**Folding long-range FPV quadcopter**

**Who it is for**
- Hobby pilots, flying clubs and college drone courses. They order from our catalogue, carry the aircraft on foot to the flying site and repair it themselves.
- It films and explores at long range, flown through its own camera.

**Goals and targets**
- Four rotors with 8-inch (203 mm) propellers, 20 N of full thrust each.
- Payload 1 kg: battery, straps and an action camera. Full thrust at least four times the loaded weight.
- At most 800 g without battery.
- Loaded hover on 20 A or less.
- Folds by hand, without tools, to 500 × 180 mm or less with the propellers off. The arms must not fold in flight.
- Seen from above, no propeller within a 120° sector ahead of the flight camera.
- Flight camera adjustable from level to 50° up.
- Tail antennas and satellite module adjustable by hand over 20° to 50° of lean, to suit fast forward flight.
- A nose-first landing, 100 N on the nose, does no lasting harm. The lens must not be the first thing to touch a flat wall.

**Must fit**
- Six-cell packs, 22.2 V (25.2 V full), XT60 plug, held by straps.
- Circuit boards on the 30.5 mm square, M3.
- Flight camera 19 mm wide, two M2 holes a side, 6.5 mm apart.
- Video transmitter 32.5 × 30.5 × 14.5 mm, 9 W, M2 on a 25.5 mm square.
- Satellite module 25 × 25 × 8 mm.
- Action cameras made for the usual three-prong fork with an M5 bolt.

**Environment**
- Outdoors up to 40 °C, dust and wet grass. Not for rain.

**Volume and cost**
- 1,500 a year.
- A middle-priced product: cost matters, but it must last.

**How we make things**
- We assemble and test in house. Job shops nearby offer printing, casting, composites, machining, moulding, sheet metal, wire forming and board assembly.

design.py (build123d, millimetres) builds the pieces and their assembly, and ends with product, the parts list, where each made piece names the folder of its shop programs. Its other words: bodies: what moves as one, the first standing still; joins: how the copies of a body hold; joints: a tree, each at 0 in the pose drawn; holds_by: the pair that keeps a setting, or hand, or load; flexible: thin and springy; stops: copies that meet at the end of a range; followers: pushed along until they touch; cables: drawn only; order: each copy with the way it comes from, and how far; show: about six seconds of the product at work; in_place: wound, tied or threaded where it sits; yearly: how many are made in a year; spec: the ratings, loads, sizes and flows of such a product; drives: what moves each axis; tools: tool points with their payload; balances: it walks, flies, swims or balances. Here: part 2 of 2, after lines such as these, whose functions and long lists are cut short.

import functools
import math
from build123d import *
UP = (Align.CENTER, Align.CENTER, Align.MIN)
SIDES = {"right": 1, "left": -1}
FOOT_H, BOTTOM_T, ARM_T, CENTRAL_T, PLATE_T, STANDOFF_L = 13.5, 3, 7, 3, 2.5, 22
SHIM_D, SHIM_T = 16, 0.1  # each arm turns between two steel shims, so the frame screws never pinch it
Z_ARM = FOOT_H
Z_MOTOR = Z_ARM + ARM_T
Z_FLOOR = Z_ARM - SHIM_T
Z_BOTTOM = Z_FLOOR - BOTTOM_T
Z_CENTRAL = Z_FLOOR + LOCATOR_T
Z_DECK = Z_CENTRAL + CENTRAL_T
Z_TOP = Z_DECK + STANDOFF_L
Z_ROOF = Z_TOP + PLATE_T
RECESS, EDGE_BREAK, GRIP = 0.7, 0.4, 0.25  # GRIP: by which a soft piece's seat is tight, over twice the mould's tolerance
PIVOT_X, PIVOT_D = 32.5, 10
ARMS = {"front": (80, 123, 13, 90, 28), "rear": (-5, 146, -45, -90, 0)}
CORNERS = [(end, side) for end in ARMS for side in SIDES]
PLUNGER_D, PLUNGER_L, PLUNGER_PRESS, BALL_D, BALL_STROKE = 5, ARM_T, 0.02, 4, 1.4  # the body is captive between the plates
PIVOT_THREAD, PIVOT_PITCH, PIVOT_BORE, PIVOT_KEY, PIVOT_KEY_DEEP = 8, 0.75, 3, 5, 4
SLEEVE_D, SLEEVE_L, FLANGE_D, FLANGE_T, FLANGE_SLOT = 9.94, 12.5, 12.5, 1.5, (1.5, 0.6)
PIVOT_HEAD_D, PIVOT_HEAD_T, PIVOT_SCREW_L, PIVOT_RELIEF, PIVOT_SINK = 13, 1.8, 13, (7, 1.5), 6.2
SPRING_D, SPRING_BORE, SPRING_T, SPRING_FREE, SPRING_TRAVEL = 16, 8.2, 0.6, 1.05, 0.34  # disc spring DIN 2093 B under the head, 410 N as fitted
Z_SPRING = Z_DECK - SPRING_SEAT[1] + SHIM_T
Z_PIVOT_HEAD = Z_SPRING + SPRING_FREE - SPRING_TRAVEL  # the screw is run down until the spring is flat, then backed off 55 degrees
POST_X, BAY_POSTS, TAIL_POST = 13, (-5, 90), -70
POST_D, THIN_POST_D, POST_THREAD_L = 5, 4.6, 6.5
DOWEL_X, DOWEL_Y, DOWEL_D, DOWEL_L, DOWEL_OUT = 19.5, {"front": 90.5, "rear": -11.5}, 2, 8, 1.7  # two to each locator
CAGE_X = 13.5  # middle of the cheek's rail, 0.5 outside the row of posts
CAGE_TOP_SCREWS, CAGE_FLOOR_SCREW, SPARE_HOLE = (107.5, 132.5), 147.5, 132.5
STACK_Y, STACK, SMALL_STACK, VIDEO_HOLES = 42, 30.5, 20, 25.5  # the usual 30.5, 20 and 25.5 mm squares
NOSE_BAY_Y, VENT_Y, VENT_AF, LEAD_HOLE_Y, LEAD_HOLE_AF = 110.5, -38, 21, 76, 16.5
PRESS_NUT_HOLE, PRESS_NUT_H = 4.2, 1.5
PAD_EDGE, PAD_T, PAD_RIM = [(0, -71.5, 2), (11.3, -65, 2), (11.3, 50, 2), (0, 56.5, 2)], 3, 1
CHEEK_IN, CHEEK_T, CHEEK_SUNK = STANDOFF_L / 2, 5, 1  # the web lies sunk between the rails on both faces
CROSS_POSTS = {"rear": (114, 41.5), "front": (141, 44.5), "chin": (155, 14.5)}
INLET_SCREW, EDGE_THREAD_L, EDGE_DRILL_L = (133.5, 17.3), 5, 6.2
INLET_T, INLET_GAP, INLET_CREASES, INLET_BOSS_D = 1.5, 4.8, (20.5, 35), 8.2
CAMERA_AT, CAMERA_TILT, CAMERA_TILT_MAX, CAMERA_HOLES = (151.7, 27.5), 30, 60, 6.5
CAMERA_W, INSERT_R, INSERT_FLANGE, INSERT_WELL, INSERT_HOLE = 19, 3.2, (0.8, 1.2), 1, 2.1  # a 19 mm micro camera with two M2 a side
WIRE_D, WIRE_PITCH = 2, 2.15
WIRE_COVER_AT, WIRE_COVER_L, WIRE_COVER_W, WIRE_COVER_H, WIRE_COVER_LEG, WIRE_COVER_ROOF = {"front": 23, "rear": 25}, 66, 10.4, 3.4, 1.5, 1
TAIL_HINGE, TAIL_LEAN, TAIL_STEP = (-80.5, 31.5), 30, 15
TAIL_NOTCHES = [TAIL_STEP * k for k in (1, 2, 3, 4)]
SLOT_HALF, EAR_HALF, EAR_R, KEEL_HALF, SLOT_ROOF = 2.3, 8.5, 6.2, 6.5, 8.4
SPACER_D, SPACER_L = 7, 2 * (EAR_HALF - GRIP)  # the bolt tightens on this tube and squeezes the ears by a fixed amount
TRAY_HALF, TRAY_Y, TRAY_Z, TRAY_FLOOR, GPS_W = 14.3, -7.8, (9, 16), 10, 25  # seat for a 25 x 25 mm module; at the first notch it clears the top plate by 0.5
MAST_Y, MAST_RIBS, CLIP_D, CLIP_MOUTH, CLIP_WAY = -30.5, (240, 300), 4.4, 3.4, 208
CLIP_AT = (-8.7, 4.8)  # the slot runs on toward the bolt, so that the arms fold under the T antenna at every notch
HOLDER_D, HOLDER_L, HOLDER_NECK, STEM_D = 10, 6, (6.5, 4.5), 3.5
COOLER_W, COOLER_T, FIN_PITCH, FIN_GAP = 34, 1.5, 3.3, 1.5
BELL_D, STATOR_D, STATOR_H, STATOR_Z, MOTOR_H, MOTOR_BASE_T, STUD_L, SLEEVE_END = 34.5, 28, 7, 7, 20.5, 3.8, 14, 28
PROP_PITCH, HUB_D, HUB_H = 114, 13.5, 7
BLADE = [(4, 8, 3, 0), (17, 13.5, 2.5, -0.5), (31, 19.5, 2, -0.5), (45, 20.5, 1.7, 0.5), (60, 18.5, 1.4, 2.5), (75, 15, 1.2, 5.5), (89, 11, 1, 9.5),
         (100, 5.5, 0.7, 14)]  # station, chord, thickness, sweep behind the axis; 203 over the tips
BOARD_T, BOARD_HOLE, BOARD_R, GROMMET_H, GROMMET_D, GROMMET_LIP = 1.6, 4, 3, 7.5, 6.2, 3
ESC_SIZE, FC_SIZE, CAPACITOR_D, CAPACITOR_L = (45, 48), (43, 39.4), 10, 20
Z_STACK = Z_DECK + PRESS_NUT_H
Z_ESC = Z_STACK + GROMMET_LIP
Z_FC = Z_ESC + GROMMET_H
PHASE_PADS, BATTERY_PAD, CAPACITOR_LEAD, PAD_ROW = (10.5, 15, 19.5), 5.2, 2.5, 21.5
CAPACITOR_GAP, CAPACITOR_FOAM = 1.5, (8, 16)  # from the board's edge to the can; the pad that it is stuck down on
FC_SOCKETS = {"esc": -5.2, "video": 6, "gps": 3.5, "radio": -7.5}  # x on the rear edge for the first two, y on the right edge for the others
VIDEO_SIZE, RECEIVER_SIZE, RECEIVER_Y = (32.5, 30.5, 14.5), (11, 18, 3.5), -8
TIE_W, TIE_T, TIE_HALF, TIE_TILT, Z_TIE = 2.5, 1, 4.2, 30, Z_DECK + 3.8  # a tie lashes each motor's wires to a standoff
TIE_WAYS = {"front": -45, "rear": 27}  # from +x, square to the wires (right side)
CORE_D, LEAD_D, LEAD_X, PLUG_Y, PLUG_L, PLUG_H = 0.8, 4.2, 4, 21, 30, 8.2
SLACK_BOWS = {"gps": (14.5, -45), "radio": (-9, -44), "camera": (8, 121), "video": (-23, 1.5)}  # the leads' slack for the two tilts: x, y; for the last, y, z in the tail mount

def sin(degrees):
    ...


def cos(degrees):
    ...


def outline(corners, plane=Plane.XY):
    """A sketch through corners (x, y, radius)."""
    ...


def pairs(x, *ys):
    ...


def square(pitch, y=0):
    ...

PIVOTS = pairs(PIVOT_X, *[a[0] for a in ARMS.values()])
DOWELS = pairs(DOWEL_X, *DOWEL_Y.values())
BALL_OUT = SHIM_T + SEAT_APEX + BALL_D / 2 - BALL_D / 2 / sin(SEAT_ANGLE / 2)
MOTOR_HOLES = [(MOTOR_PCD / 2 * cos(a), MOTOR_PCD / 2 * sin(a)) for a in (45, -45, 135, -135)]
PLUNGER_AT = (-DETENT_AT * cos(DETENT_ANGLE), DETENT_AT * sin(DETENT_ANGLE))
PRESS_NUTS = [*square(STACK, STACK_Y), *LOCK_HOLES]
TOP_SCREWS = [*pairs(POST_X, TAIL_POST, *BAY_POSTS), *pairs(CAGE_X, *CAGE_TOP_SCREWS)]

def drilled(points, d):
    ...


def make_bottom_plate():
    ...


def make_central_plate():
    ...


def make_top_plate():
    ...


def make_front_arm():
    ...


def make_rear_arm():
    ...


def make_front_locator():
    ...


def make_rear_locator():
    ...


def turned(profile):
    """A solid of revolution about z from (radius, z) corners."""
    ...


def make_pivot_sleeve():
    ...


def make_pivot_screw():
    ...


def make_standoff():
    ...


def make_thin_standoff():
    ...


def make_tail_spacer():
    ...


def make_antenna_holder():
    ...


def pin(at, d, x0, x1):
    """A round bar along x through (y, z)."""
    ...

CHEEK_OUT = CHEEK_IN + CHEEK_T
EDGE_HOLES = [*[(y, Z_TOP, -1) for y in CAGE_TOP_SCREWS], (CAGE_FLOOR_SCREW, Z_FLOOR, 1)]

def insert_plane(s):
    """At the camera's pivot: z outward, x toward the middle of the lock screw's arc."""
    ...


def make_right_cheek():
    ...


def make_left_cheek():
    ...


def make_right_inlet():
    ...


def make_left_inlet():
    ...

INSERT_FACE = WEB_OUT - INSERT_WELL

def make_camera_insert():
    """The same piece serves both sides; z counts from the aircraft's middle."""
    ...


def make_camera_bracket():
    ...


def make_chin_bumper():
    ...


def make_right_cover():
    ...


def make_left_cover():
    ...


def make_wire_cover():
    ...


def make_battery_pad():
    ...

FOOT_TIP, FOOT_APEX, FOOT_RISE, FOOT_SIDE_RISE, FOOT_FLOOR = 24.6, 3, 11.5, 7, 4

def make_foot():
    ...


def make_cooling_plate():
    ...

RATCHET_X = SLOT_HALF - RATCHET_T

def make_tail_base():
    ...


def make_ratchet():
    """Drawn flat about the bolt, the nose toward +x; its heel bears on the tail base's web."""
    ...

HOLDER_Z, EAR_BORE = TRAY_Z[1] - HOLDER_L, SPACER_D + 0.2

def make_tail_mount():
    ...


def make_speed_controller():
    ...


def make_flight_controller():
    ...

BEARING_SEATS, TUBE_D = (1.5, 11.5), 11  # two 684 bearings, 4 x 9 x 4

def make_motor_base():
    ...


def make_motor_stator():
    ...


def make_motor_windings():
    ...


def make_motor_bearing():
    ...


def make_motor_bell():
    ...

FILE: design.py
def propeller(way):
    with BuildPart() as blade:
        for r, chord, thick, behind in BLADE:
            pitch = min(math.degrees(math.atan(PROP_PITCH / (2 * math.pi * r))), 20 + r / 3)
            with BuildSketch(Plane.YZ.offset(r)):
                with BuildLine():
                    edges = [(s * chord / 2 * cos(pitch) - way * behind, HUB_H / 2 + s * way * chord / 2 * sin(pitch)) for s in (-1, 1)]
                    SagittaArc(*edges, 0.8 * thick)
                    SagittaArc(*edges, -0.2 * thick)
                make_face()
        loft()
    with BuildPart() as whole:
        Cylinder(HUB_D / 2, HUB_H, align=UP, rotation=(0, 0, 90))
        with PolarLocations(0, 2):
            add(blade.part)
        Cylinder(2.5, HUB_H, align=UP, mode=Mode.SUBTRACT)
    return whole.part


def make_ccw_propeller():
    return propeller(1)


def make_cw_propeller():
    return propeller(-1)


# ---------------------------------------------------------------- bought: radio gear and supply


def make_camera():
    """About its pivot, looking along +y."""
    half, axis = CAMERA_W / 2, CAMERA_HOLES / 2
    with BuildPart() as camera:
        with BuildSketch(Plane.XZ.offset(8)):
            with Locations((0, axis)):
                Rectangle(CAMERA_W, 20)
            chamfer(vertices(), 4)
        extrude(amount=-13)
        with Locations(Plane((0, 5, axis), z_dir=(0, 1, 0))):
            add(turned([(0, 0), (9, 0), (9, 6.2), (8.4, 6.8), (7.9, 6.8), (7.9, 6.5), (7.6, 6.5), (7.6, 7.4), (6.9, 7.4), (6.6, 7.1), (6.6, 6), (0, 6)]))
        for z in (0, CAMERA_HOLES):
            for x0, x1 in ((half - 3.5, half), (-half, 3.5 - half)):
                add(pin((0, z), 2, x0, x1), mode=Mode.SUBTRACT)
    return camera.part


def make_lens():
    with BuildPart() as lens:
        with BuildSketch(Plane.XZ):
            with BuildLine():
                Polyline((0, 1.9), (0, 0), (6.6, 0), (6.6, 0.7))
                TangentArc((0, 1.9), (6.6, 0.7), tangent=(1, 0))
            make_face()
        revolve(axis=Axis.Z)
    return lens.part


def make_video_transmitter():
    w, l, h = VIDEO_SIZE
    with BuildPart() as unit:
        with BuildSketch():
            RectangleRounded(w, l, 2.5)
        extrude(amount=h)
        chamfer(unit.edges().group_by(Axis.Z)[-1], 0.8)
        with Locations((0, 0, h)), GridLocations(3, 0, 8, 1):
            Box(1.4, l - 6, 2, mode=Mode.SUBTRACT)
        extrude(drilled(square(VIDEO_HOLES), 2), 5, mode=Mode.SUBTRACT)
    return unit.part


def make_receiver():
    w, l, h = RECEIVER_SIZE
    with BuildPart() as unit:
        Box(w, l, h, align=UP)
        fillet(unit.edges().filter_by(Axis.Y), 0.8)
    return unit.part


def make_satellite_module():
    with BuildPart() as module:
        with BuildSketch():
            RectangleRounded(GPS_W, GPS_W, 2.5)
        extrude(amount=8)
        chamfer(module.edges().group_by(Axis.Z)[-1], 0.6)
    return module.part


def make_patch_antenna():
    with BuildPart() as patch:
        with BuildSketch():
            RectangleRounded(19, 19, 1.5)
        extrude(amount=0.3)
        Cylinder(1.2, 0.9, align=UP)
    return patch.part


def make_video_antenna():
    r = STEM_D / 2
    return turned([(0, 0), (r, 0), (r, 98), (4, 102), (7, 104, 1), (7, 122, 3), (0, 122)])


def make_t_antenna():
    half = [(CLIP_D / 2, 15), (1, 17), (1, 64), (1.5, 64), (1.5, 77, 1), (0, 77)]
    return turned([*[(c[0], -c[1], *c[2:]) for c in half[::-1]], *half])


def make_battery_plug():
    """XT60 with its mouth toward -y."""
    with BuildPart() as plug:
        with BuildSketch(Plane.XZ.offset(PLUG_L - 16)):
            add(outline([(-7.8, 0), (5.3, 0), (7.8, 2.5), (7.8, PLUG_H - 2.5), (5.3, PLUG_H), (-7.8, PLUG_H)]))
        extrude(amount=16)
        with BuildSketch(Plane.XZ.offset(PLUG_L)):
            add(outline([(-6.9, 0.9), (4.9, 0.9), (6.9, 2.9), (6.9, PLUG_H - 2.9), (4.9, PLUG_H - 0.9), (-6.9, PLUG_H - 0.9)]))
            add(drilled(pairs(3.6, PLUG_H / 2), 3.5), mode=Mode.SUBTRACT)
        extrude(amount=-7.5, mode=Mode.SUBTRACT)
    return plug.part


def make_plug_sheath():
    with BuildPart() as sheath:
        with BuildSketch(Plane.XZ):
            with Locations((0, PLUG_H / 2)):
                RectangleRounded(15.6, PLUG_H, 3)
        extrude(amount=PLUG_L - 16)
        with Locations((0, -7, PLUG_H)), GridLocations(0, 3, 1, 3):
            Box(9, 1.4, 1, mode=Mode.SUBTRACT)
    return sheath.part


def make_capacitor():
    """Along +y from the tips of its leads, which lie flat on their pads."""
    r = CAPACITOR_D / 2
    with BuildPart() as capacitor:
        with BuildSketch(Plane.XZ):
            add(drilled(pairs(CAPACITOR_LEAD, 0), 0.8))
        extrude(amount=-CAPACITOR_REACH)
        with Locations(Plane((0, CAPACITOR_REACH, 0), z_dir=(0, 1, 0))):
            add(turned([(0, 0), (r, 0, 0.6), (r, CAPACITOR_L, 0.6), (0, CAPACITOR_L)]))
    return capacitor.part


def make_capacitor_pad():
    """As pressed hollow by the can."""
    rise = CAPACITOR_AT[2] - Z_DECK
    with BuildPart() as pad:
        Box(*CAPACITOR_FOAM, 2, align=UP)
        with Locations((0, 0, rise)):
            Cylinder(CAPACITOR_D / 2, CAPACITOR_L, rotation=(90, 0, 0), mode=Mode.SUBTRACT)
    return pad.part


def make_cable_tie():
    """As drawn tight round a standoff at the origin and three wires beside it."""
    back, reach = -POST_D / 2, POST_D / 2 + 3 * WIRE_PITCH
    with BuildPart() as tie:
        with BuildSketch():
            with Locations(((back + reach) / 2, 0)):
                RectangleRounded(reach - back + 2 * TIE_T, 2 * (TIE_HALF + TIE_T), 2.4 + TIE_T)
                RectangleRounded(reach - back, 2 * TIE_HALF, 2.4, mode=Mode.SUBTRACT)
        extrude(amount=TIE_W / 2, both=True)
        with Locations((back - 2.2, 0)):
            Box(3.2, 4, 4)
    return tie.part


# ---------------------------------------------------------------- bought: fasteners


def screw(d, length, head, key, socket):
    with BuildPart() as piece:
        add(turned([(0, -length), (0.38 * d, -length), (d / 2, 0.12 * d - length), (d / 2, 0), *head]))
        with BuildSketch(Plane.XY.offset(head[-1][1])):
            RegularPolygon(key / 2, 6, major_radius=False)
        extrude(amount=-socket, mode=Mode.SUBTRACT)
    return piece.part


def make_button_screw(length):
    return screw(3, length, [(2.85, 0), (2.85, 0.4), (2.2, 1.3, 2), (1.3, 1.65), (0, 1.65)], 2, 1.1)


def make_cap_screw(length):
    return screw(2, length, [(1.9, 0), (1.9, 1.8), (1.7, 2), (0, 2)], 1.5, 1.1)


def make_tail_bolt():
    return screw(5, 22, [(5, 0), (5, 1.3), (4.4, 1.8), (0, 1.8)], 3, 2)


def make_set_screw():
    return screw(4, 3, [(0, 0)], 2, 1.2)


def nut(d, across_flats, height, flange=None, collar=0):
    with BuildPart() as piece:
        with BuildSketch():
            RegularPolygon(across_flats / 2, 6, major_radius=False)
        extrude(amount=height - collar)
        if collar:
            Cylinder(0.47 * across_flats, height, align=UP)
        if flange:
            add(turned([(0, 0), (flange / 2, 0), (flange / 2, 1), (across_flats / 2, 1.8), (0, 1.8)]))
        Cylinder(d / 2, height, align=UP, mode=Mode.SUBTRACT)
    return piece.part


def make_propeller_nut():
    return nut(5, 8, 6.2, 11.8, 1.5)


def make_flange_nut():
    return nut(5, 8, 5, 11.8)


def make_stack_nut():
    return nut(3, 5.5, 2.4)


def make_press_nut():
    return turned([(1.5, -0.9), (PRESS_NUT_HOLE / 2, -0.9), (PRESS_NUT_HOLE / 2, 0), (3.15, 0), (3.15, PRESS_NUT_H), (1.5, PRESS_NUT_H)])


def make_grommet():
    r, waist, top = GROMMET_D / 2, BOARD_HOLE / 2, GROMMET_LIP + BOARD_T
    return turned([(1.5, 0), (r - 0.6, 0), (r, 0.6), (r, GROMMET_LIP), (waist, GROMMET_LIP), (waist, top), (r, top), (r, GROMMET_H - 0.6), (r - 0.6, GROMMET_H), (1.5, GROMMET_H)])


def make_shim():
    bore = PIVOT_D / 2 + 0.03
    return turned([(bore, 0), (SHIM_D / 2, 0), (SHIM_D / 2, SHIM_T), (bore, SHIM_T)])


def make_disc_spring():
    """As fitted."""
    high = SPRING_FREE - SPRING_TRAVEL
    return turned([(SPRING_D / 2, 0), (SPRING_D / 2, SPRING_T), (SPRING_BORE / 2, high), (SPRING_BORE / 2, high - SPRING_T)])


def make_dowel():
    r = DOWEL_D / 2
    return turned([(0, 0), (r - 0.2, 0), (r, 0.2), (r, DOWEL_L - 0.2), (r - 0.2, DOWEL_L), (0, DOWEL_L)])


def make_plunger_body():
    r, bore, lip = (PLUNGER_D + PLUNGER_PRESS) / 2, BALL_D / 2 + 0.03, BALL_D / 2 - 0.05
    return turned([(lip, 0), (r, 0), (r, PLUNGER_L - 0.3), (r - 0.3, PLUNGER_L), (0, PLUNGER_L), (0, PLUNGER_L - 0.5), (bore, PLUNGER_L - 0.5), (bore, 0.2), (lip, 0.2)])


def make_plunger_ball():
    with BuildPart() as ball:
        with Locations((0, 0, BALL_D / 2 - BALL_OUT)):
            Sphere(BALL_D / 2)
    return ball.part


# ---------------------------------------------------------------- places


def arm_angle(end, side):
    return 90 - SIDES[side] * (90 - ARMS[end][2])


def on_arm(end, side, along, z):
    """A place on an arm's centre line, with x pointing outward."""
    return Location((SIDES[side] * PIVOT_X, ARMS[end][0], 0), (0, 0, arm_angle(end, side))) * Location((along, 0, z))


def hand(end, side):
    """+1 where the arm's tail lies to the left of its centre line; these rotors turn clockwise."""
    return SIDES[side] * (1 if end == "front" else -1)


def arm_place(end, side):
    return on_arm(end, side, 0, Z_ARM) if hand(end, side) > 0 else on_arm(end, side, 0, Z_MOTOR) * Rotation(180, 0, 0)


def at_motor(end, side, z=Z_MOTOR):
    return on_arm(end, side, ARMS[end][1], z)


def at_plunger(end, side):
    return on_arm(end, side, 0, Z_ARM) * Location((PLUNGER_AT[0], hand(end, side) * PLUNGER_AT[1], 0))


def at_tie(end, side):
    """On the standoff next to an arm's pivot, with x across the wires."""
    s = SIDES[side]
    return Location((s * POST_X, BAY_POSTS[end == "front"], Z_TIE), (0, 0, 90 + s * (TIE_WAYS[end] - 90)))


def blade_offset(end, side):
    return SIDES[side] * (ARMS[end][4] - ARMS[end][2])


def at_propeller(end, side):
    return at_motor(end, side, Z_MOTOR + MOTOR_H) * Rotation(0, 0, blade_offset(end, side))


def from_below(x, y, z):
    return Location((x, y, z), (180, 0, 0))


def from_side(s, x, at):
    return Location((s * x, *at), (0, s * 90, 0))


ON_CAMERA = Location((0, *CAMERA_AT), (CAMERA_TILT, 0, 0))
ON_TAIL = Location((0, *TAIL_HINGE), (TAIL_LEAN, 0, 0))
Z_PLUG = Z_ROOF + PAD_T
CAPACITOR_AT = (0, STACK_Y + PAD_ROW - 1, Z_ESC + BOARD_T + 0.4)
CAN_Y = STACK_Y + ESC_SIZE[1] / 2 + CAPACITOR_GAP
CAPACITOR_REACH = CAN_Y - CAPACITOR_AT[1]

if __name__ == "__main__":
    front_arm, rear_arm, foot, wire_cover = make_front_arm(), make_rear_arm(), make_foot(), make_wire_cover()
    sleeve, pivot_screw, post, thin_post = make_pivot_sleeve(), make_pivot_screw(), make_standoff(), make_thin_standoff()
    base, stator, windings, bearing, bell = make_motor_base(), make_motor_stator(), make_motor_windings(), make_motor_bearing(), make_motor_bell()
    cw, ccw, propeller_nut, plunger, ball = make_cw_propeller(), make_ccw_propeller(), make_propeller_nut(), make_plunger_body(), make_plunger_ball()
    press_nut, stack_nut, grommet, set_screw = make_press_nut(), make_stack_nut(), make_grommet(), make_set_screw()
    tie, shim, spring, dowel, insert = make_cable_tie(), make_shim(), make_disc_spring(), make_dowel(), make_camera_insert()
    m3 = {length: make_button_screw(length) for length in (6, 10, 12, 14, 16, 22)}
    m2 = {length: make_cap_screw(length) for length in (6, 7)}
    assembly = Compound(children=[
        Location((0, 0, Z_BOTTOM)) * make_bottom_plate(),  # Bottom plate-1
        Location((0, 0, Z_CENTRAL)) * make_central_plate(),  # Central plate-1
        Location((0, 0, Z_TOP)) * make_top_plate(),  # Top plate-1
        Location((0, 0, Z_FLOOR)) * make_front_locator(),  # Front locator-1
        Location((0, 0, Z_FLOOR)) * make_rear_locator(),  # Rear locator-1
        *[Location((x, y, Z_FLOOR - DOWEL_OUT)) * dowel for x, y in DOWELS],  # Dowel
        *[arm_place("front", side) * front_arm for side in SIDES],  # Front arm
        *[arm_place("rear", side) * rear_arm for side in SIDES],  # Rear arm
        *[Location((x, y, Z_BOTTOM)) * sleeve for x, y in PIVOTS],  # Pivot sleeve
        *[Location((x, y, z)) * shim for z in (Z_FLOOR, Z_MOTOR, Z_SPRING - SHIM_T) for x, y in PIVOTS],  # Shim
        *[Location((x, y, Z_SPRING)) * spring for x, y in PIVOTS],  # Disc spring
        *[Location((x, y, Z_PIVOT_HEAD)) * pivot_screw for x, y in PIVOTS],  # Pivot screw
        *[at_plunger(*c) * plunger for c in CORNERS],  # Detent plunger
        *[at_plunger(*c) * ball for c in CORNERS],  # Detent ball
        *[at_motor(*c, 0) * foot for c in CORNERS],  # Foot
        *[on_arm(*c, WIRE_COVER_AT[c[0]], Z_MOTOR) * wire_cover for c in CORNERS],  # Wire cover
        *[at_motor(*c) * base for c in CORNERS],  # Motor base
        *[at_motor(*c) * stator for c in CORNERS],  # Motor stator
        *[at_motor(*c) * windings for c in CORNERS],  # Motor windings
        *[at_motor(*c, Z_MOTOR + z) * bearing for c in CORNERS for z in BEARING_SEATS],  # Motor bearing
        *[at_motor(*c) * bell for c in CORNERS],  # Motor bell
        *[at_propeller(*c) * cw for c in CORNERS if hand(*c) > 0],  # CW propeller
        *[at_propeller(*c) * ccw for c in CORNERS if hand(*c) < 0],  # CCW propeller
        *[at_motor(*c, Z_MOTOR + MOTOR_H + HUB_H) * propeller_nut for c in CORNERS],  # Propeller nut
        *[at_motor(*c, Z_ARM - FOOT_FLOOR) * from_below(*p, 0) * m3[14] for c in CORNERS for p in MOTOR_HOLES[:2]],  # Foot screw
        *[at_motor(*c, Z_ARM) * from_below(*p, 0) * m3[10] for c in CORNERS for p in MOTOR_HOLES[2:]],  # Motor screw
        *[Location((x, y, Z_DECK)) * press_nut for x, y in PRESS_NUTS],  # Press nut
        *[Location((x, y, Z_DECK)) * post for x, y in pairs(POST_X, *BAY_POSTS)],  # Standoff
        *[Location((x, y, Z_DECK)) * thin_post for x, y in pairs(POST_X, TAIL_POST)],  # Thin standoff
        *[from_side(1, -CHEEK_IN, at) * thin_post for at in CROSS_POSTS.values()],  # Thin standoff
        *[from_below(x, y, Z_BOTTOM + RECESS) * m3[16] for x, y in pairs(POST_X, *BAY_POSTS)],  # Sandwich screw
        *[from_below(x, y, Z_CENTRAL + RECESS) * m3[6] for x, y in pairs(POST_X, TAIL_POST)],  # Floor screw

        *[from_below(x, y, Z_BOTTOM + RECESS) * m3[6] for x, y in pairs(CAGE_X, CAGE_FLOOR_SCREW)],  # Floor screw
        *[Location((x, y, Z_ROOF - RECESS * (y != BAY_POSTS[1]))) * m3[6] for x, y in TOP_SCREWS],  # Roof screw
        Location() * make_right_cheek(),  # Right cheek-1
        Location() * make_left_cheek(),  # Left cheek-1
        Location() * make_right_inlet(),  # Right inlet-1
        Location() * make_left_inlet(),  # Left inlet-1
        *[Location(insert_plane(s)) * insert for s in (1, -1)],  # Camera insert
        Location() * make_camera_bracket(),  # Camera bracket-1
        Location() * make_chin_bumper(),  # Chin bumper-1
        *[from_side(s, CHEEK_OUT, CROSS_POSTS[k]) * m3[10] for k in ("front", "chin") for s in (1, -1)],  # Cage screw
        *[from_side(s, CHEEK_OUT + INLET_T, CROSS_POSTS["rear"]) * m3[12] for s in (1, -1)],  # Upper inlet screw
        *[from_side(s, CHEEK_OUT + INLET_T, INLET_SCREW) * m3[6] for s in (1, -1)],  # Lower inlet screw
        ON_CAMERA * make_camera(),  # Camera-1
        ON_CAMERA * Location((0, 11, CAMERA_HOLES / 2), (-90, 0, 0)) * make_lens(),  # Lens-1
        *[ON_CAMERA * from_side(s, INSERT_FACE, (0, z)) * m2[7] for z in (0, CAMERA_HOLES) for s in (1, -1)],  # Camera screw
        Location() * make_right_cover(),  # Right side cover-1
        Location() * make_left_cover(),  # Left side cover-1
        Location((0, 0, Z_ROOF)) * make_battery_pad(),  # Battery pad-1
        Location((0, VENT_Y, Z_DECK)) * make_cooling_plate(),  # Cooling plate-1
        Location((0, VENT_Y, Z_DECK + COOLER_T)) * make_video_transmitter(),  # Video transmitter-1
        *[from_below(x, y, Z_CENTRAL + RECESS) * m2[6] for x, y in square(VIDEO_HOLES, VENT_Y)],  # Transmitter screw
        Location((0, RECEIVER_Y, Z_DECK)) * make_receiver(),  # Receiver-1
        *[from_below(x, y, Z_CENTRAL) * m3[22] for x, y in square(STACK, STACK_Y)],  # Stack screw
        *[Location((x, y, Z_STACK + k * GROMMET_H)) * grommet for k in (0, 1) for x, y in square(STACK, STACK_Y)],  # Grommet
        *[Location((x, y, Z_STACK + 2 * GROMMET_H)) * stack_nut for x, y in square(STACK, STACK_Y)],  # Stack nut
        Location((0, STACK_Y, Z_ESC)) * make_speed_controller(),  # Speed controller-1
        Location((0, STACK_Y, Z_FC)) * make_flight_controller(),  # Flight controller-1
        Location(CAPACITOR_AT) * make_capacitor(),  # Capacitor-1
        Location((0, CAN_Y + CAPACITOR_L / 2, Z_DECK)) * make_capacitor_pad(),  # Capacitor pad-1
        *[at_tie(*c) * Rotation(hand(*c) * TIE_TILT, 0, 0) * tie for c in CORNERS],  # Cable tie
        Location((0, PLUG_Y, Z_PLUG)) * make_battery_plug(),  # Battery plug-1
        Location((0, PLUG_Y, Z_PLUG)) * make_plug_sheath(),  # Plug sheath-1
        Location() * make_tail_base(),  # Tail base-1
        Location(Plane((RATCHET_X, *TAIL_HINGE), x_dir=(0, 1, 0), z_dir=(1, 0, 0))) * make_ratchet(),  # Ratchet-1
        ON_TAIL * make_tail_mount(),  # Tail mount-1
        from_side(1, -SPACER_L / 2, TAIL_HINGE) * make_tail_spacer(),  # Tail spacer-1
        from_side(-1, SPACER_L / 2, TAIL_HINGE) * make_tail_bolt(),  # Tail bolt-1
        from_side(1, SPACER_L / 2, TAIL_HINGE) * make_flange_nut(),  # Flange nut-1
        ON_TAIL * Location((0, TRAY_Y, TRAY_FLOOR)) * make_satellite_module(),  # Satellite module-1
        ON_TAIL * Location((0, TRAY_Y, TRAY_FLOOR + 8)) * make_patch_antenna(),  # Patch antenna-1
        ON_TAIL * Location((0, MAST_Y, HOLDER_Z)) * make_antenna_holder(),  # Antenna holder-1
        ON_TAIL * Location((0, MAST_Y, HOLDER_Z)) * make_video_antenna(),  # Video antenna-1
        *[ON_TAIL * from_side(s, STEM_D / 2 + 3, (MAST_Y, HOLDER_Z + HOLDER_L / 2)) * set_screw for s in (1, -1)],  # Set screw
        ON_TAIL * from_side(1, 0, CLIP_AT) * make_t_antenna(),  # T antenna-1
    ])


# ---------------------------------------------------------------- wiring


def stop(body, place, point, way):
    """A point of a cable and its direction, given in a place's own coordinates."""
    at = (place * Location(point)).position
    return [body, list(at), list(((place * Location(Vector(point) + Vector(way))).position - at).normalized())]


def phase_wire(end, side, k):
    """One of a motor's three wires: along the arm, round the pivot's head, under the side cover and through the tie. k = 0 is the innermost."""
    s, h, ahead, name = SIDES[side], hand(end, side), 1 if end == "front" else -1, f"{end} {side} arm"
    top, lane, r, y = on_arm(end, side, 0, Z_MOTOR), h * (k - 1) * WIRE_PITCH, 8.2 + k * (WIRE_D + 0.3), ARMS[end][0]
    low, high, pad = WIRE_D / 2 + 0.1, Z_DECK - Z_MOTOR + WIRE_D / 2 + 0.5, (s * PHASE_PADS[2 - k], STACK_Y + ahead * PAD_ROW, Z_ESC + BOARD_T + WIRE_D / 2)
    turn, rise = (118, 0.7) if end == "front" else (115, 0.05)
    return {"d": WIRE_D, "finish": "black rubber", "through": [
        stop(name, top, (ARMS[end][1] - SLEEVE_END, lane, low + 0.3), (-1, 0, 0)),
        stop(name, top, (WIRE_COVER_AT[end] + WIRE_COVER_L + 1, lane, low), (-1, 0, 0)),
        stop(name, top, (WIRE_COVER_AT[end] - 1, lane, low), (-1, 0, 0)),
        stop(name, top, (13.5, 1.2 * lane + 3 * h, high), (-1, 0.6 * h, 0.1)),
        ["frame", [s * (PIVOT_X + r * cos(turn)), y + ahead * r * sin(turn), Z_MOTOR + high + 0.3], [-s * sin(turn), ahead * cos(turn), 0.1]],
        stop("frame", at_tie(end, side), (POST_D / 2 + (2.5 - k) * WIRE_PITCH, 0, 0), (0, -h, rise)),
        ["frame", [s * (16.4 - 3.8 * k), STACK_Y + 33 * ahead, pad[2]], [0, -ahead, 0]],
        ["frame", list(pad), [0, -ahead, 0]]]}


def battery_lead(s, finish):
    """It stands in its plated hole and rises over the capacitor."""
    y = STACK_Y + PAD_ROW
    return {"d": LEAD_D, "finish": finish, "through": [
        ["frame", [s * BATTERY_PAD, y, Z_ESC + BOARD_T], [0, 0.4, 1]], ["frame", [s * LEAD_X, LEAD_HOLE_Y - 1, Z_TOP], [0, 0.4, 1]],
        ["frame", [s * LEAD_X, y, Z_TOP + 16], [0, -1, 0]], ["frame", [s * LEAD_X, PLUG_Y, Z_PLUG + PLUG_H / 2], [0, -1, 0]]]}


def harness(d, finish, *through):
    return {"d": d, "finish": finish, "through": list(through)}


def cores(ways, used):
    """x and colour of the wires in a 1 mm plug: ground, supply, then signals."""
    return [(k - (ways - 1) / 2, ("black plastic", "#e03a3a plastic", "blue plastic")[min(k, 2)]) for k in range(used)]


def fixed(x, y, z, way=(0, -1, 0)):
    return ["frame", [x, y, z], list(way)]


def tail_coax(x):
    """From the tail bay over the base's web and the tongue into the mount's slot."""
    return [fixed(x, TAIL_POST + 3, 40), fixed(x, TAIL_POST - 5, 40.3), stop("tail mount", ON_TAIL, (x, -1, 7.3), (0, -1, 0))]


def receiver_core(k, finish):
    """One of four side by side: out of the flight controller's right edge, aft inside the side cover, and down to the receiver. k = 0 is the innermost."""
    y, z, lane = STACK_Y + FC_SOCKETS["radio"], Z_FC + 2.6, k - 1.5
    return harness(CORE_D, finish, fixed(FC_SIDE, y + lane, z, (1, 0, 0)), fixed(23.9 + 0.9 * lane, y - 4, z), fixed(23.9 + 0.9 * lane, FC_BACK + 3, z),
                   fixed(16, 15 - lane, z - 2, (-1, 0, -0.4)), fixed(1 + lane, RECEIVER_Y + RECEIVER_SIZE[1] / 2, Z_DECK + 2, (0, -1, -0.3)))


ESC_BACK, FC_BACK, FC_SIDE = STACK_Y - ESC_SIZE[1] / 2, STACK_Y - FC_SIZE[1] / 2, FC_SIZE[0] / 2 - 0.5
Z_VIDEO = Z_DECK + COOLER_T
VIDEO_FRONT, VIDEO_BACK, Z_OVER = VENT_Y + VIDEO_SIZE[1] / 2, VENT_Y - VIDEO_SIZE[1] / 2, Z_VIDEO + VIDEO_SIZE[2] + 2

# Supply. VBAT: six-cell pack (payload), 22.2 V, 25.2 V full, 16 A in a loaded hover and 150 A in bursts, through the XT60 and two 12 AWG leads to the
#   speed controller and its capacitor. There is no fuse: the plug is the isolator; the radio's arm switch and the failsafe stop all four bridges.
# Motors: one bridge of 40 V switches each, three 18 AWG wires, 22 A rated and 38 A peak. No brakes or encoders: the bridges sense back EMF and brake electrically.
# Flight controller: the eight-way harness brings VBAT and the current signal, and takes the four throttle lines back.
#   5 V converter or USB, each through a diode, give 4.5 V, 0.4 A: receiver (four-way SH), satellite module and compass (six-way GH), and the 3.3 V regulator
#   for processor, gyro, barometer and log memory.
#   9 V, 2 A converter: video transmitter (six-way SH: two contacts each for supply and return, two for data), which feeds the camera through its coaxial bundle. No plug fits another's socket.
CABLES = [
    *[phase_wire(*c, k) for c in CORNERS for k in range(3)],
    battery_lead(-1, "#e03a3a plastic"),
    battery_lead(1, "black rubber"),
    *[harness(CORE_D, finish, fixed(x, ESC_BACK + 0.5, Z_ESC + 3), fixed(x - 1.5, ESC_BACK - 5, Z_FC - 0.7, (-0.3, 0, 1)),
              fixed(x + FC_SOCKETS["esc"], FC_BACK + 0.5, Z_FC + 3, (0, 1, 0))) for x, finish in cores(8, 7)],
    harness(2, "black plastic", fixed(FC_SOCKETS["video"], FC_BACK + 0.5, Z_FC + 3), fixed(FC_SOCKETS["video"], VIDEO_FRONT, Z_VIDEO + 9)),
    *[receiver_core(k, finish) for k, finish in enumerate(("#e03a3a plastic", "black plastic", "blue plastic", "blue plastic"))],
    harness(1.6, "black plastic", fixed(FC_SIDE, STACK_Y + FC_SOCKETS["gps"], Z_FC + 3.2, (1, -0.6, 0)), fixed(24, STACK_Y - 5, Z_FC - 0.3), fixed(24, FC_BACK, Z_FC - 0.3),
            fixed(13, 4, Z_OVER - 2, (-1, -1, 0.3)), fixed(3.6, VIDEO_FRONT + 3, Z_OVER), fixed(*SLACK_BOWS["gps"], Z_OVER), fixed(3.6, TAIL_POST, Z_OVER + 0.5),
            stop("tail mount", ON_TAIL, (3.6, TRAY_Y + GPS_W / 2, TRAY_FLOOR + 2.7), (0, -cos(TAIL_LEAN), sin(TAIL_LEAN)))),
    harness(2, "black plastic", stop("camera", ON_CAMERA, (-3, -8, CAMERA_HOLES / 2), (0, -1, 0)), fixed(*SLACK_BOWS["camera"], 20), fixed(-5.5, 99, Z_DECK + 1.3),
            fixed(-5.5, 20, Z_DECK + 1.3), fixed(-4.5, 2, Z_DECK + 5, (0, -1, 0.2)), fixed(-4.5, VIDEO_FRONT, Z_VIDEO + 6)),
    harness(1.1, "grey plastic", fixed(-1.6, VIDEO_BACK, Z_VIDEO + 11), *tail_coax(-1.6), stop("tail mount", ON_TAIL, (-1.6, CLIP_AT[0], SLOT_ROOF - 0.7), (0, -1, 0)),
            stop("tail mount", ON_TAIL, (-1, *SLACK_BOWS["video"]), (0.1, -1, 0)), stop("tail mount", ON_TAIL, (0, MAST_Y, HOLDER_Z), (0, 0, 1))),
    harness(1.1, "grey plastic", fixed(0, RECEIVER_Y - RECEIVER_SIZE[1] / 2 + 4, Z_DECK + RECEIVER_SIZE[2], (0, 0, 1)), fixed(0, VIDEO_FRONT + 1, Z_OVER), fixed(*SLACK_BOWS["radio"], Z_OVER),
            *tail_coax(-0.1), stop("tail mount", ON_TAIL, (-0.1, CLIP_AT[0] + CLIP_D / 2 * cos(30), CLIP_AT[1] + CLIP_D / 2 * sin(30)), (0, -cos(30), -sin(30)))),
]

# ---------------------------------------------------------------- product

LAMINATE = {"material": "phenolic laminate", "finish": "#2a2a2c plastic"}
YELLOW = {"material": "TPU", "finish": "#f7d417 plastic"}
BLACK_ALLOY = {"material": "aluminium 7075-T6", "finish": "black anodised"}
BRIGHT_ALLOY = {"material": "aluminium 6061-T6", "finish": "aluminium"}
STAINLESS = {"material": "stainless steel 303", "finish": "stainless steel"}
SMOKED = {"material": "PC", "finish": "#33312e plastic"}
MOTOR = "brushless outrunner motor 2807, 1050 KV, 25.2 V, 38 A, shaft 5"
PLUNGER = f"press-in ball plunger 5 x 7, ball 4, stroke {BALL_STROKE}, stainless, 15 to 25 N"
CAMERA = "digital FPV camera 19 mm with lens, 1 W"
GPS = "satellite receiver module with compass 25 x 25 x 8, 5 V 0.3 W"
XT60 = "XT60 battery plug with sheath, 60 A, 180 A peak"


def made(name, stuff, **more):
    return {name: {"folder": name.lower().replace(" ", "_"), **stuff, **more}}


def thread(male, d, pitch, start, end):
    return {"male": male, "d": d, "pitch": pitch, "from": list(start), "to": list(end)}


def tapped(d, pitch, z0, z1, points=((0, 0),)):
    return [thread(False, d, pitch, (x, y, z0), (x, y, z1)) for x, y in points]


def copies(name, *numbers):
    return [f"{name}-{n}" for n in numbers]


def put(names, way=(0, 0, 1), travel=40):
    return {"put": [names] if isinstance(names, str) else names, "from": list(way), "travel": travel}


def cheek_threads(s):
    return [*[thread(False, 3, 0.5, (s * CAGE_X, y, z), (s * CAGE_X, y, z + way * EDGE_THREAD_L)) for y, z, way in EDGE_HOLES],
            thread(False, 3, 0.5, (s * CHEEK_OUT, *INLET_SCREW), (s * CHEEK_IN, *INLET_SCREW))]


POST_THREADS = tapped(3, 0.5, 0, POST_THREAD_L) + tapped(3, 0.5, STANDOFF_L, STANDOFF_L - POST_THREAD_L)
DOWN, RIGHT, LEFT = (0, 0, -1), (1, 0, 0), (-1, 0, 0)
TAIL_UP = (0, -sin(TAIL_LEAN), cos(TAIL_LEAN))
FOUR = (1, 2, 3, 4)
PROPELLERS = ["CW propeller-1", "CCW propeller-1", "CCW propeller-2", "CW propeller-2"]
bodies, joints, stops, drives, followers, joins, arm_groups = {"frame": ["Bottom plate-1"]}, [], [], [], [], [], []
fold_by, align_by, spin_by = {}, {}, {}

for n, (end, side) in enumerate(CORNERS, 1):
    name, s, (y, _, opened, shut, _) = f"{end} {side}", SIDES[side], ARMS[end]
    bar, stop_block = f"{end.capitalize()} arm-{2 - n % 2}", f"{end.capitalize()} locator-1"
    motor = [f"Motor base-{n}", f"Motor stator-{n}", f"Motor windings-{n}", *copies("Motor bearing", 2 * n - 1, 2 * n)]
    screws = [*copies("Foot screw", 2 * n - 1, 2 * n), *copies("Motor screw", 2 * n - 1, 2 * n)]
    bodies[f"{name} arm"] = [bar, f"Foot-{n}", f"Wire cover-{n}", f"Detent plunger-{n}", *motor, *screws]
    bodies[f"{name} rotor"] = [f"Motor bell-{n}", PROPELLERS[n - 1], f"Propeller nut-{n}"]
    bodies[f"{name} ball"] = [f"Detent ball-{n}"]
    fold_by[f"{name} fold"] = abs(shut - opened)
    align_by[f"{name} rotor"] = hand(end, side) * blade_offset(end, side)  # the blades lie along the arm
    spin_by[f"{name} rotor"] = 1440
    # The disc spring's 410 N on two shims holds 0.8 N m (friction 0.15), and 0.6 after 0.1 mm of wear; the detent adds 0.4. Motor and drag ask 0.5 at most.
    joints += [
        {"name": f"{name} fold", "type": "hinge", "on": "frame", "moves": f"{name} arm", "at": [s * PIVOT_X, y, Z_ARM + ARM_T / 2], "axis": [0, 0, hand(end, side)],
         "range": [0, abs(shut - opened)], "after": {f"{name} rotor": align_by[f"{name} rotor"]}, "holds_by": [f"Shim-{n + 4}", bar]},
        {"name": f"{name} rotor", "type": "hinge", "on": f"{name} arm", "moves": f"{name} rotor", "at": list(at_motor(end, side, Z_MOTOR + STATOR_Z).position),
         "axis": [0, 0, -hand(end, side)]},
        {"name": f"{name} detent", "type": "slide", "on": f"{name} arm", "moves": f"{name} ball", "at": list(at_plunger(end, side).position), "axis": [0, 0, 1],
         "range": [0, BALL_OUT]}]
    stops += [{"joint": f"{name} fold", "at": at, "between": [bar, stop_block]} for at in (0, abs(shut - opened))]
    followers.append({"joint": f"{name} detent", "between": [f"Detent ball-{n}", "Bottom plate-1"], "toward": -1})
    drives.append({"joint": f"{name} rotor", "by": [f"Motor stator-{n}", f"Motor bell-{n}"], "rated": 0.2, "peak": 0.34, "speed": 108000})  # 0.0091 N m/A; 20 N at 18,000 rpm and 30 A
    joins += [[f"Detent plunger-{n}", bar, "press"], [f"Wire cover-{n}", bar, "glue"], [f"Cable tie-{n}", f"Standoff-{(n + 1) % 4 + 1}", "tie"]]
    arm_groups.append({"group": name, "steps": [put(bar), put([f"Detent plunger-{n}", f"Detent ball-{n}"], DOWN, 15), put([*motor, f"Motor bell-{n}"]),
                                                put(f"Foot-{n}", DOWN, 25), put(screws, DOWN, 30), put(f"Wire cover-{n}")]})

TAIL_RANGE = [TAIL_NOTCHES[0] - TAIL_LEAN, TAIL_NOTCHES[-1] - TAIL_LEAN]
bodies["camera"] = ["Camera-1", "Lens-1", *copies("Camera screw", *FOUR)]
bodies["tail mount"] = ["Tail mount-1", "Satellite module-1", "Patch antenna-1", "Antenna holder-1", "Video antenna-1", *copies("Set screw", 1, 2), "T antenna-1"]

product = {
    "name": "Folding 8-inch long-range FPV quadcopter",
    "yearly": 1500,
    "pieces": {
        **made("Bottom plate", LAMINATE), **made("Central plate", LAMINATE), **made("Top plate", LAMINATE),
        **made("Front arm", LAMINATE), **made("Rear arm", LAMINATE), **made("Front locator", LAMINATE), **made("Rear locator", LAMINATE),
        **made("Pivot sleeve", STAINLESS, threads=tapped(PIVOT_THREAD, PIVOT_PITCH, -FLANGE_T, SLEEVE_L)),
        **made("Pivot screw", STAINLESS, threads=[thread(True, PIVOT_THREAD, PIVOT_PITCH, (0, 0, -PIVOT_RELIEF[1]), (0, 0, -PIVOT_SCREW_L))]),
        **made("Tail spacer", STAINLESS),
        **made("Standoff", BLACK_ALLOY, threads=POST_THREADS), **made("Thin standoff", BLACK_ALLOY, threads=POST_THREADS),
        **made("Right cheek", BLACK_ALLOY, threads=cheek_threads(1)), **made("Left cheek", BLACK_ALLOY, threads=cheek_threads(-1)),
        **made("Right inlet", BRIGHT_ALLOY), **made("Left inlet", BRIGHT_ALLOY), **made("Cooling plate", BRIGHT_ALLOY),
        **made("Antenna holder", BLACK_ALLOY, threads=[thread(False, 4, 0.7, (s * HOLDER_D / 2, 0, HOLDER_L / 2), (s * STEM_D / 2, 0, HOLDER_L / 2)) for s in (1, -1)]),
        **made("Ratchet", {"material": "stainless spring steel 301", "finish": "stainless steel"}),
        **made("Right side cover", SMOKED), **made("Left side cover", SMOKED), **made("Wire cover", SMOKED),
        **made("Foot", YELLOW), **made("Camera insert", YELLOW), **made("Camera bracket", YELLOW),
        **made("Chin bumper", YELLOW), **made("Tail base", YELLOW), **made("Tail mount", YELLOW),
        **made("Battery pad", {"material": "PVC", "finish": "#5e6063 plastic"}),
        **made("Speed controller", {"material": "FR4", "finish": "black"}), **made("Flight controller", {"material": "FR4", "finish": "black"}),
        "Motor base": {"bought": MOTOR, "material": "aluminium 7075", "finish": "black anodised", "grams": 6.5, "threads": tapped(3, 0.5, 0, MOTOR_BASE_T, MOTOR_HOLES)},
        "Motor stator": {"bought": MOTOR, "material": "silicon steel", "finish": "steel", "grams": 12},
        "Motor windings": {"bought": MOTOR, "material": "copper", "finish": "copper", "grams": 10},
        "Motor bearing": {"bought": MOTOR, "material": "bearing steel", "finish": "steel", "grams": 1},
        "Motor bell": {"bought": MOTOR, "material": "aluminium and steel", "finish": "#303032 paint", "grams": 22,
                       "threads": [thread(True, 5, 0.8, (0, 0, MOTOR_H + 5), (0, 0, MOTOR_H + STUD_L))]},
        "CW propeller": {"bought": "propeller 8 x 4.5, two blades, clockwise, bore 5", "material": "PA6-GF30", "finish": "black plastic", "grams": 6.5},
        "CCW propeller": {"bought": "propeller 8 x 4.5, two blades, counter-clockwise, bore 5", "material": "PA6-GF30", "finish": "black plastic", "grams": 6.5},
        "Propeller nut": {"bought": "flanged nylon-insert lock nut M5, aluminium", "material": "aluminium 7075", "finish": "black anodised", "grams": 0.8, "threads": tapped(5, 0.8, 0, 6.2)},
        "Detent plunger": {"bought": PLUNGER, "material": "stainless steel", "finish": "stainless steel", "grams": 0.4},
        "Detent ball": {"bought": PLUNGER, "material": "hardened steel", "finish": "hardened steel", "grams": 0.26},
        "Disc spring": {"bought": "disc spring DIN 2093 B, 16 x 8.2 x 0.6, 410 N", "material": "spring steel 51CrV4", "finish": "blackened steel", "grams": 0.7, "flexible": True},
        "Shim": {"bought": "shim ring 10 x 16 x 0.1, steel, DIN 988", "material": "steel strip, cold rolled", "finish": "steel", "grams": 0.096},
        "Dowel": {"bought": "ISO2338 2x8"},
        "Camera": {"bought": CAMERA, "material": "aluminium", "finish": "#3a3a3c paint", "grams": 7.5,
                   "threads": [thread(False, 2, 0.4, (s * CAMERA_W / 2, 0, z), (s * (CAMERA_W / 2 - 3.5), 0, z)) for s in (1, -1) for z in (0, CAMERA_HOLES)]},
        "Lens": {"bought": CAMERA, "material": "glass", "finish": "#101418 plastic", "grams": 0.8},
        "Video transmitter": {"bought": "digital video transmitter 32.5 x 30.5 x 14.5, 9 V 9 W, two contacts each for supply and return", "material": "aluminium", "finish": "#3a3a3c paint", "grams": 28,
                              "threads": tapped(2, 0.4, 0, 5, square(VIDEO_HOLES))},
        "Receiver": {"bought": "868/915 MHz radio receiver module in shrink sleeve, 5 V 0.5 W", "material": "FR4", "finish": "black plastic", "grams": 1},
        "Satellite module": {"bought": GPS, "material": "ceramic", "finish": "#c9a58c plastic", "grams": 12},
        "Patch antenna": {"bought": GPS, "material": "silver", "finish": "white plastic", "grams": 0.5},
        "Video antenna": {"bought": "5.8 GHz video antenna, stem 3.5, 122 long", "material": "PC", "finish": "black plastic", "grams": 5},
        "T antenna": {"bought": "868/915 MHz T dipole antenna, 154 long", "material": "PVC", "finish": "black plastic", "grams": 2},
        "Battery plug": {"bought": XT60, "material": "PA6", "finish": "#f7e03c plastic", "grams": 3.5},
        "Plug sheath": {"bought": XT60, "material": "PA6", "finish": "grey plastic", "grams": 1},
        "Capacitor": {"bought": "electrolytic capacitor 1000 uF 35 V, low ESR, 10 x 20", "material": "aluminium", "finish": "black plastic", "grams": 2.8},
        "Capacitor pad": {"bought": "double-sided foam tape pad 8 x 16 x 2", "material": "foam", "finish": "black rubber", "grams": 0.05},
        "Cable tie": {"bought": "cable tie 2.5 x 100, cut off", "material": "PA6", "finish": "black plastic", "grams": 0.15},
        "Grommet": {"bought": "silicone stack grommet M3, for a 4 mm hole", "material": "silicone", "finish": "#e0b020 plastic", "grams": 0.15},
        "Press nut": {"bought": "CLINCH M3"},
        "Stack nut": {"bought": "ISO4032 M3"},
        "Stack screw": {"bought": "ISO7380 M3x22", "finish": "blackened steel"},
        "Sandwich screw": {"bought": "ISO7380 M3x16", "finish": "stainless steel"},
        "Foot screw": {"bought": "ISO7380 M3x14", "finish": "blackened steel"},
        "Motor screw": {"bought": "ISO7380 M3x10", "finish": "blackened steel"},
        "Floor screw": {"bought": "ISO7380 M3x6", "finish": "stainless steel"},
        "Roof screw": {"bought": "ISO7380 M3x6", "finish": "stainless steel"},
        "Cage screw": {"bought": "ISO7380 M3x10", "finish": "stainless steel"},
        "Upper inlet screw": {"bought": "ISO7380 M3x12", "finish": "stainless steel"},
        "Lower inlet screw": {"bought": "ISO7380 M3x6", "finish": "stainless steel"},
        "Camera screw": {"bought": "camera screw M2 x 7, socket head, with thread lock patch", "material": "steel", "finish": "blackened steel", "grams": 0.3, "threads": [thread(True, 2, 0.4, (0, 0, 0), (0, 0, -7))]},
        "Transmitter screw": {"bought": "ISO4762 M2x6", "finish": "blackened steel"},
        "Set screw": {"bought": "ISO4026 M4x3", "finish": "blackened steel"},
        "Tail bolt": {"bought": "low head socket screw M5 x 22, stainless", "material": "stainless steel", "finish": "stainless steel", "grams": 4.2,
                      "threads": [thread(True, 5, 0.8, (0, 0, 0), (0, 0, -22))]},
        "Flange nut": {"bought": "serrated flange nut M5, class 8, DIN 6923, black", "material": "steel, class 8", "finish": "blackened steel", "grams": 2.1, "threads": tapped(5, 0.8, 0, 5)},
    },
    "bodies": bodies,
    "joins": [  # the pivots, the tail bolt, and every M2 and M3 screw and nut, also take thread lock
        *joins,
        *[[c, "Bottom plate-1", "press"] for c in copies("Pivot sleeve", *FOUR)],
        *[[c, "Front locator-1", "press"] for c in copies("Dowel", 1, 2)], *[[c, "Rear locator-1", "press"] for c in copies("Dowel", 3, 4)],
        *[[c, "Central plate-1", "press"] for c in copies("Press nut", *range(1, 9))],
        *[[c, "Speed controller-1", "snap"] for c in copies("Grommet", *FOUR)],
        *[[c, "Flight controller-1", "snap"] for c in copies("Grommet", 5, 6, 7, 8)],
        ["Capacitor-1", "Speed controller-1", "solder"], ["Lens-1", "Camera-1", "glue"],
        ["Capacitor-1", "Capacitor pad-1", "glue"], ["Capacitor pad-1", "Central plate-1", "glue"],
        ["Receiver-1", "Central plate-1", "glue"], ["Battery pad-1", "Top plate-1", "glue"],  # adhesive tape, like the wire covers
        ["Battery plug-1", "Battery pad-1", "rests"],  # it hangs on its leads, and in flight is plugged into the pack
        *[[c, "Tail base-1", "press"] for c in copies("Thin standoff", 1, 2)],
        *[[c, "Camera bracket-1", "press"] for c in copies("Thin standoff", 3, 4)], ["Thin standoff-5", "Chin bumper-1", "press"],
        ["Camera insert-1", "Right cheek-1", "press"], ["Camera insert-2", "Left cheek-1", "press"],
        ["Satellite module-1", "Tail mount-1", "press"], ["Antenna holder-1", "Tail mount-1", "press"], ["T antenna-1", "Tail mount-1", "snap"],
    ],

    "joints": [
        *joints,
        {"name": "camera tilt", "type": "hinge", "on": "frame", "moves": "camera", "at": [0, *CAMERA_AT], "axis": [1, 0, 0],
         "range": [-CAMERA_TILT, CAMERA_TILT_MAX - CAMERA_TILT], "holds_by": ["Camera-1", "Camera insert-1"]},
        {"name": "tail tilt", "type": "hinge", "on": "frame", "moves": "tail mount", "at": [0, *TAIL_HINGE], "axis": [1, 0, 0], "range": TAIL_RANGE,
         "holds_by": ["Tail mount-1", "Ratchet-1"]},  # it is clicked from notch to notch; the bolt stays tight
    ],
    "stops": [
        *stops,
        *[{"joint": "camera tilt", "at": at, "between": ["Camera screw-3", "Camera insert-1"]} for at in (-CAMERA_TILT, CAMERA_TILT_MAX - CAMERA_TILT)],
        *[{"joint": "tail tilt", "at": at, "between": ["Tail mount-1", "Ratchet-1"]} for at in TAIL_RANGE],
    ],
    "followers": followers,
    "drives": drives,
    "tools": [{"on": "Top plate-1", "at": [0, 0, Z_PLUG], "payload_kg": 1}],  # battery, its straps and an action camera
    "balances": True,
    "cables": CABLES,
    "order": [
        put("Bottom plate-1"), put(copies("Pivot sleeve", *FOUR), DOWN, 20),
        {"group": "front locator", "steps": [put("Front locator-1"), put(copies("Dowel", 1, 2), travel=15)]}, put("@front locator"),
        {"group": "rear locator", "steps": [put("Rear locator-1"), put(copies("Dowel", 3, 4), travel=15)]}, put("@rear locator"),
        put(copies("Shim", *FOUR)),
        *[step for group in arm_groups for step in (group, put("@" + group["group"]))],
        put(copies("Shim", 5, 6, 7, 8)),
        {"group": "deck", "steps": [put("Central plate-1"), put(copies("Press nut", *range(1, 9))), put("Cooling plate-1"), put("Video transmitter-1"),
                                    put(copies("Transmitter screw", *FOUR), DOWN, 20), put(copies("Stack screw", *FOUR), DOWN, 30)]},
        put("@deck"), put(copies("Shim", 9, 10, 11, 12)), put(copies("Disc spring", *FOUR)), put(copies("Pivot screw", *FOUR)),
        *[step for n in FOUR for step in (put(f"Standoff-{n}"), put(f"Sandwich screw-{n}", DOWN, 25))],  # one hand holds the flats while the other drives the screw
        {"group": "tail base", "steps": [put("Tail base-1"), put(copies("Thin standoff", 1, 2), travel=25)]}, put("@tail base"), put(copies("Floor screw", 1, 2), DOWN, 25),
        put("Capacitor pad-1"),
        {"group": "speed controller", "steps": [put("Speed controller-1"), put(copies("Grommet", *FOUR), travel=12), put("Capacitor-1")]}, put("@speed controller"),
        {"put": copies("Cable tie", *FOUR), "in_place": "tied"},
        {"group": "flight controller", "steps": [put("Flight controller-1"), put(copies("Grommet", 5, 6, 7, 8), travel=12)]}, put("@flight controller"),
        put(copies("Stack nut", *FOUR)), put("Receiver-1"),
        {"group": "bracket", "steps": [put("Camera bracket-1"), put(copies("Thin standoff", 3, 4), RIGHT, 30)]},
        {"group": "bumper", "steps": [put("Chin bumper-1"), put("Thin standoff-5", RIGHT, 35)]},
        {"group": "right cheek", "steps": [put("Right cheek-1"), put("Camera insert-1", LEFT, 15)]},
        {"group": "left cheek", "steps": [put("Left cheek-1"), put("Camera insert-2", RIGHT, 15)]},
        {"group": "cage", "steps": [
            put("@right cheek"), put("@bracket", LEFT), put("@bumper", (0, 1, 0), 25), put("@left cheek", LEFT),
            put("Right inlet-1", RIGHT), put("Left inlet-1", LEFT),
            put([*copies("Cage screw", 1, 3), "Upper inlet screw-1", "Lower inlet screw-1"], RIGHT, 25),
            put([*copies("Cage screw", 2, 4), "Upper inlet screw-2", "Lower inlet screw-2"], LEFT, 25),
            put(["Camera-1", "Lens-1"], (0, cos(CAMERA_TILT), sin(CAMERA_TILT))),
            put(copies("Camera screw", 1, 3), RIGHT, 15), put(copies("Camera screw", 2, 4), LEFT, 15)]},
        put("@cage", (0, 1, 0), 70), put(copies("Floor screw", 3, 4), DOWN, 20),
        put(["Right side cover-1", "Left side cover-1"]), put("Top plate-1"), put(copies("Roof screw", *range(1, 11))), put("Battery pad-1"),
        {"group": "mast", "steps": [put("Antenna holder-1"), put("Video antenna-1", TAIL_UP, 20), put("Set screw-1", RIGHT, 10), put("Set screw-2", LEFT, 10)]},
        {"group": "tail", "steps": [put("Tail mount-1"), put(["Satellite module-1", "Patch antenna-1"], TAIL_UP, 15), put("@mast", TAIL_UP, 20),
                                    put("T antenna-1", (0, cos(TAIL_LEAN + CLIP_WAY), sin(TAIL_LEAN + CLIP_WAY)), 25)]},
        put("Ratchet-1", (0, -1, 0), 25), put("@tail", (0, -TAIL_UP[2], TAIL_UP[1]), 30), put("Tail spacer-1", LEFT, 25), put("Tail bolt-1", LEFT, 30), put("Flange nut-1", RIGHT, 15),
        put(["Battery plug-1", "Plug sheath-1"]), put(PROPELLERS), put(copies("Propeller nut", *FOUR)),
    ],
    "show": [
        {"move": align_by, "seconds": 0.4}, {"move": fold_by, "seconds": 1.3}, {"move": dict.fromkeys(fold_by, 0), "seconds": 1.3},
        {"move": {"camera tilt": -CAMERA_TILT, "tail tilt": TAIL_RANGE[1]}, "seconds": 0.6}, {"move": {"camera tilt": 0, "tail tilt": 0}, "seconds": 0.6},
        {"move": spin_by, "seconds": 2.5, "steady": True},
    ],
    "spec": {"grams": 702, "volts": 22.2, "mates": [["Central plate-1", "holes 30.5"]],
             "loads": [{"on": f"Motor base-{n}", "newtons": 20, "way": [0, 0, 1]} for n in FOUR]},  # full thrust of one rotor
}
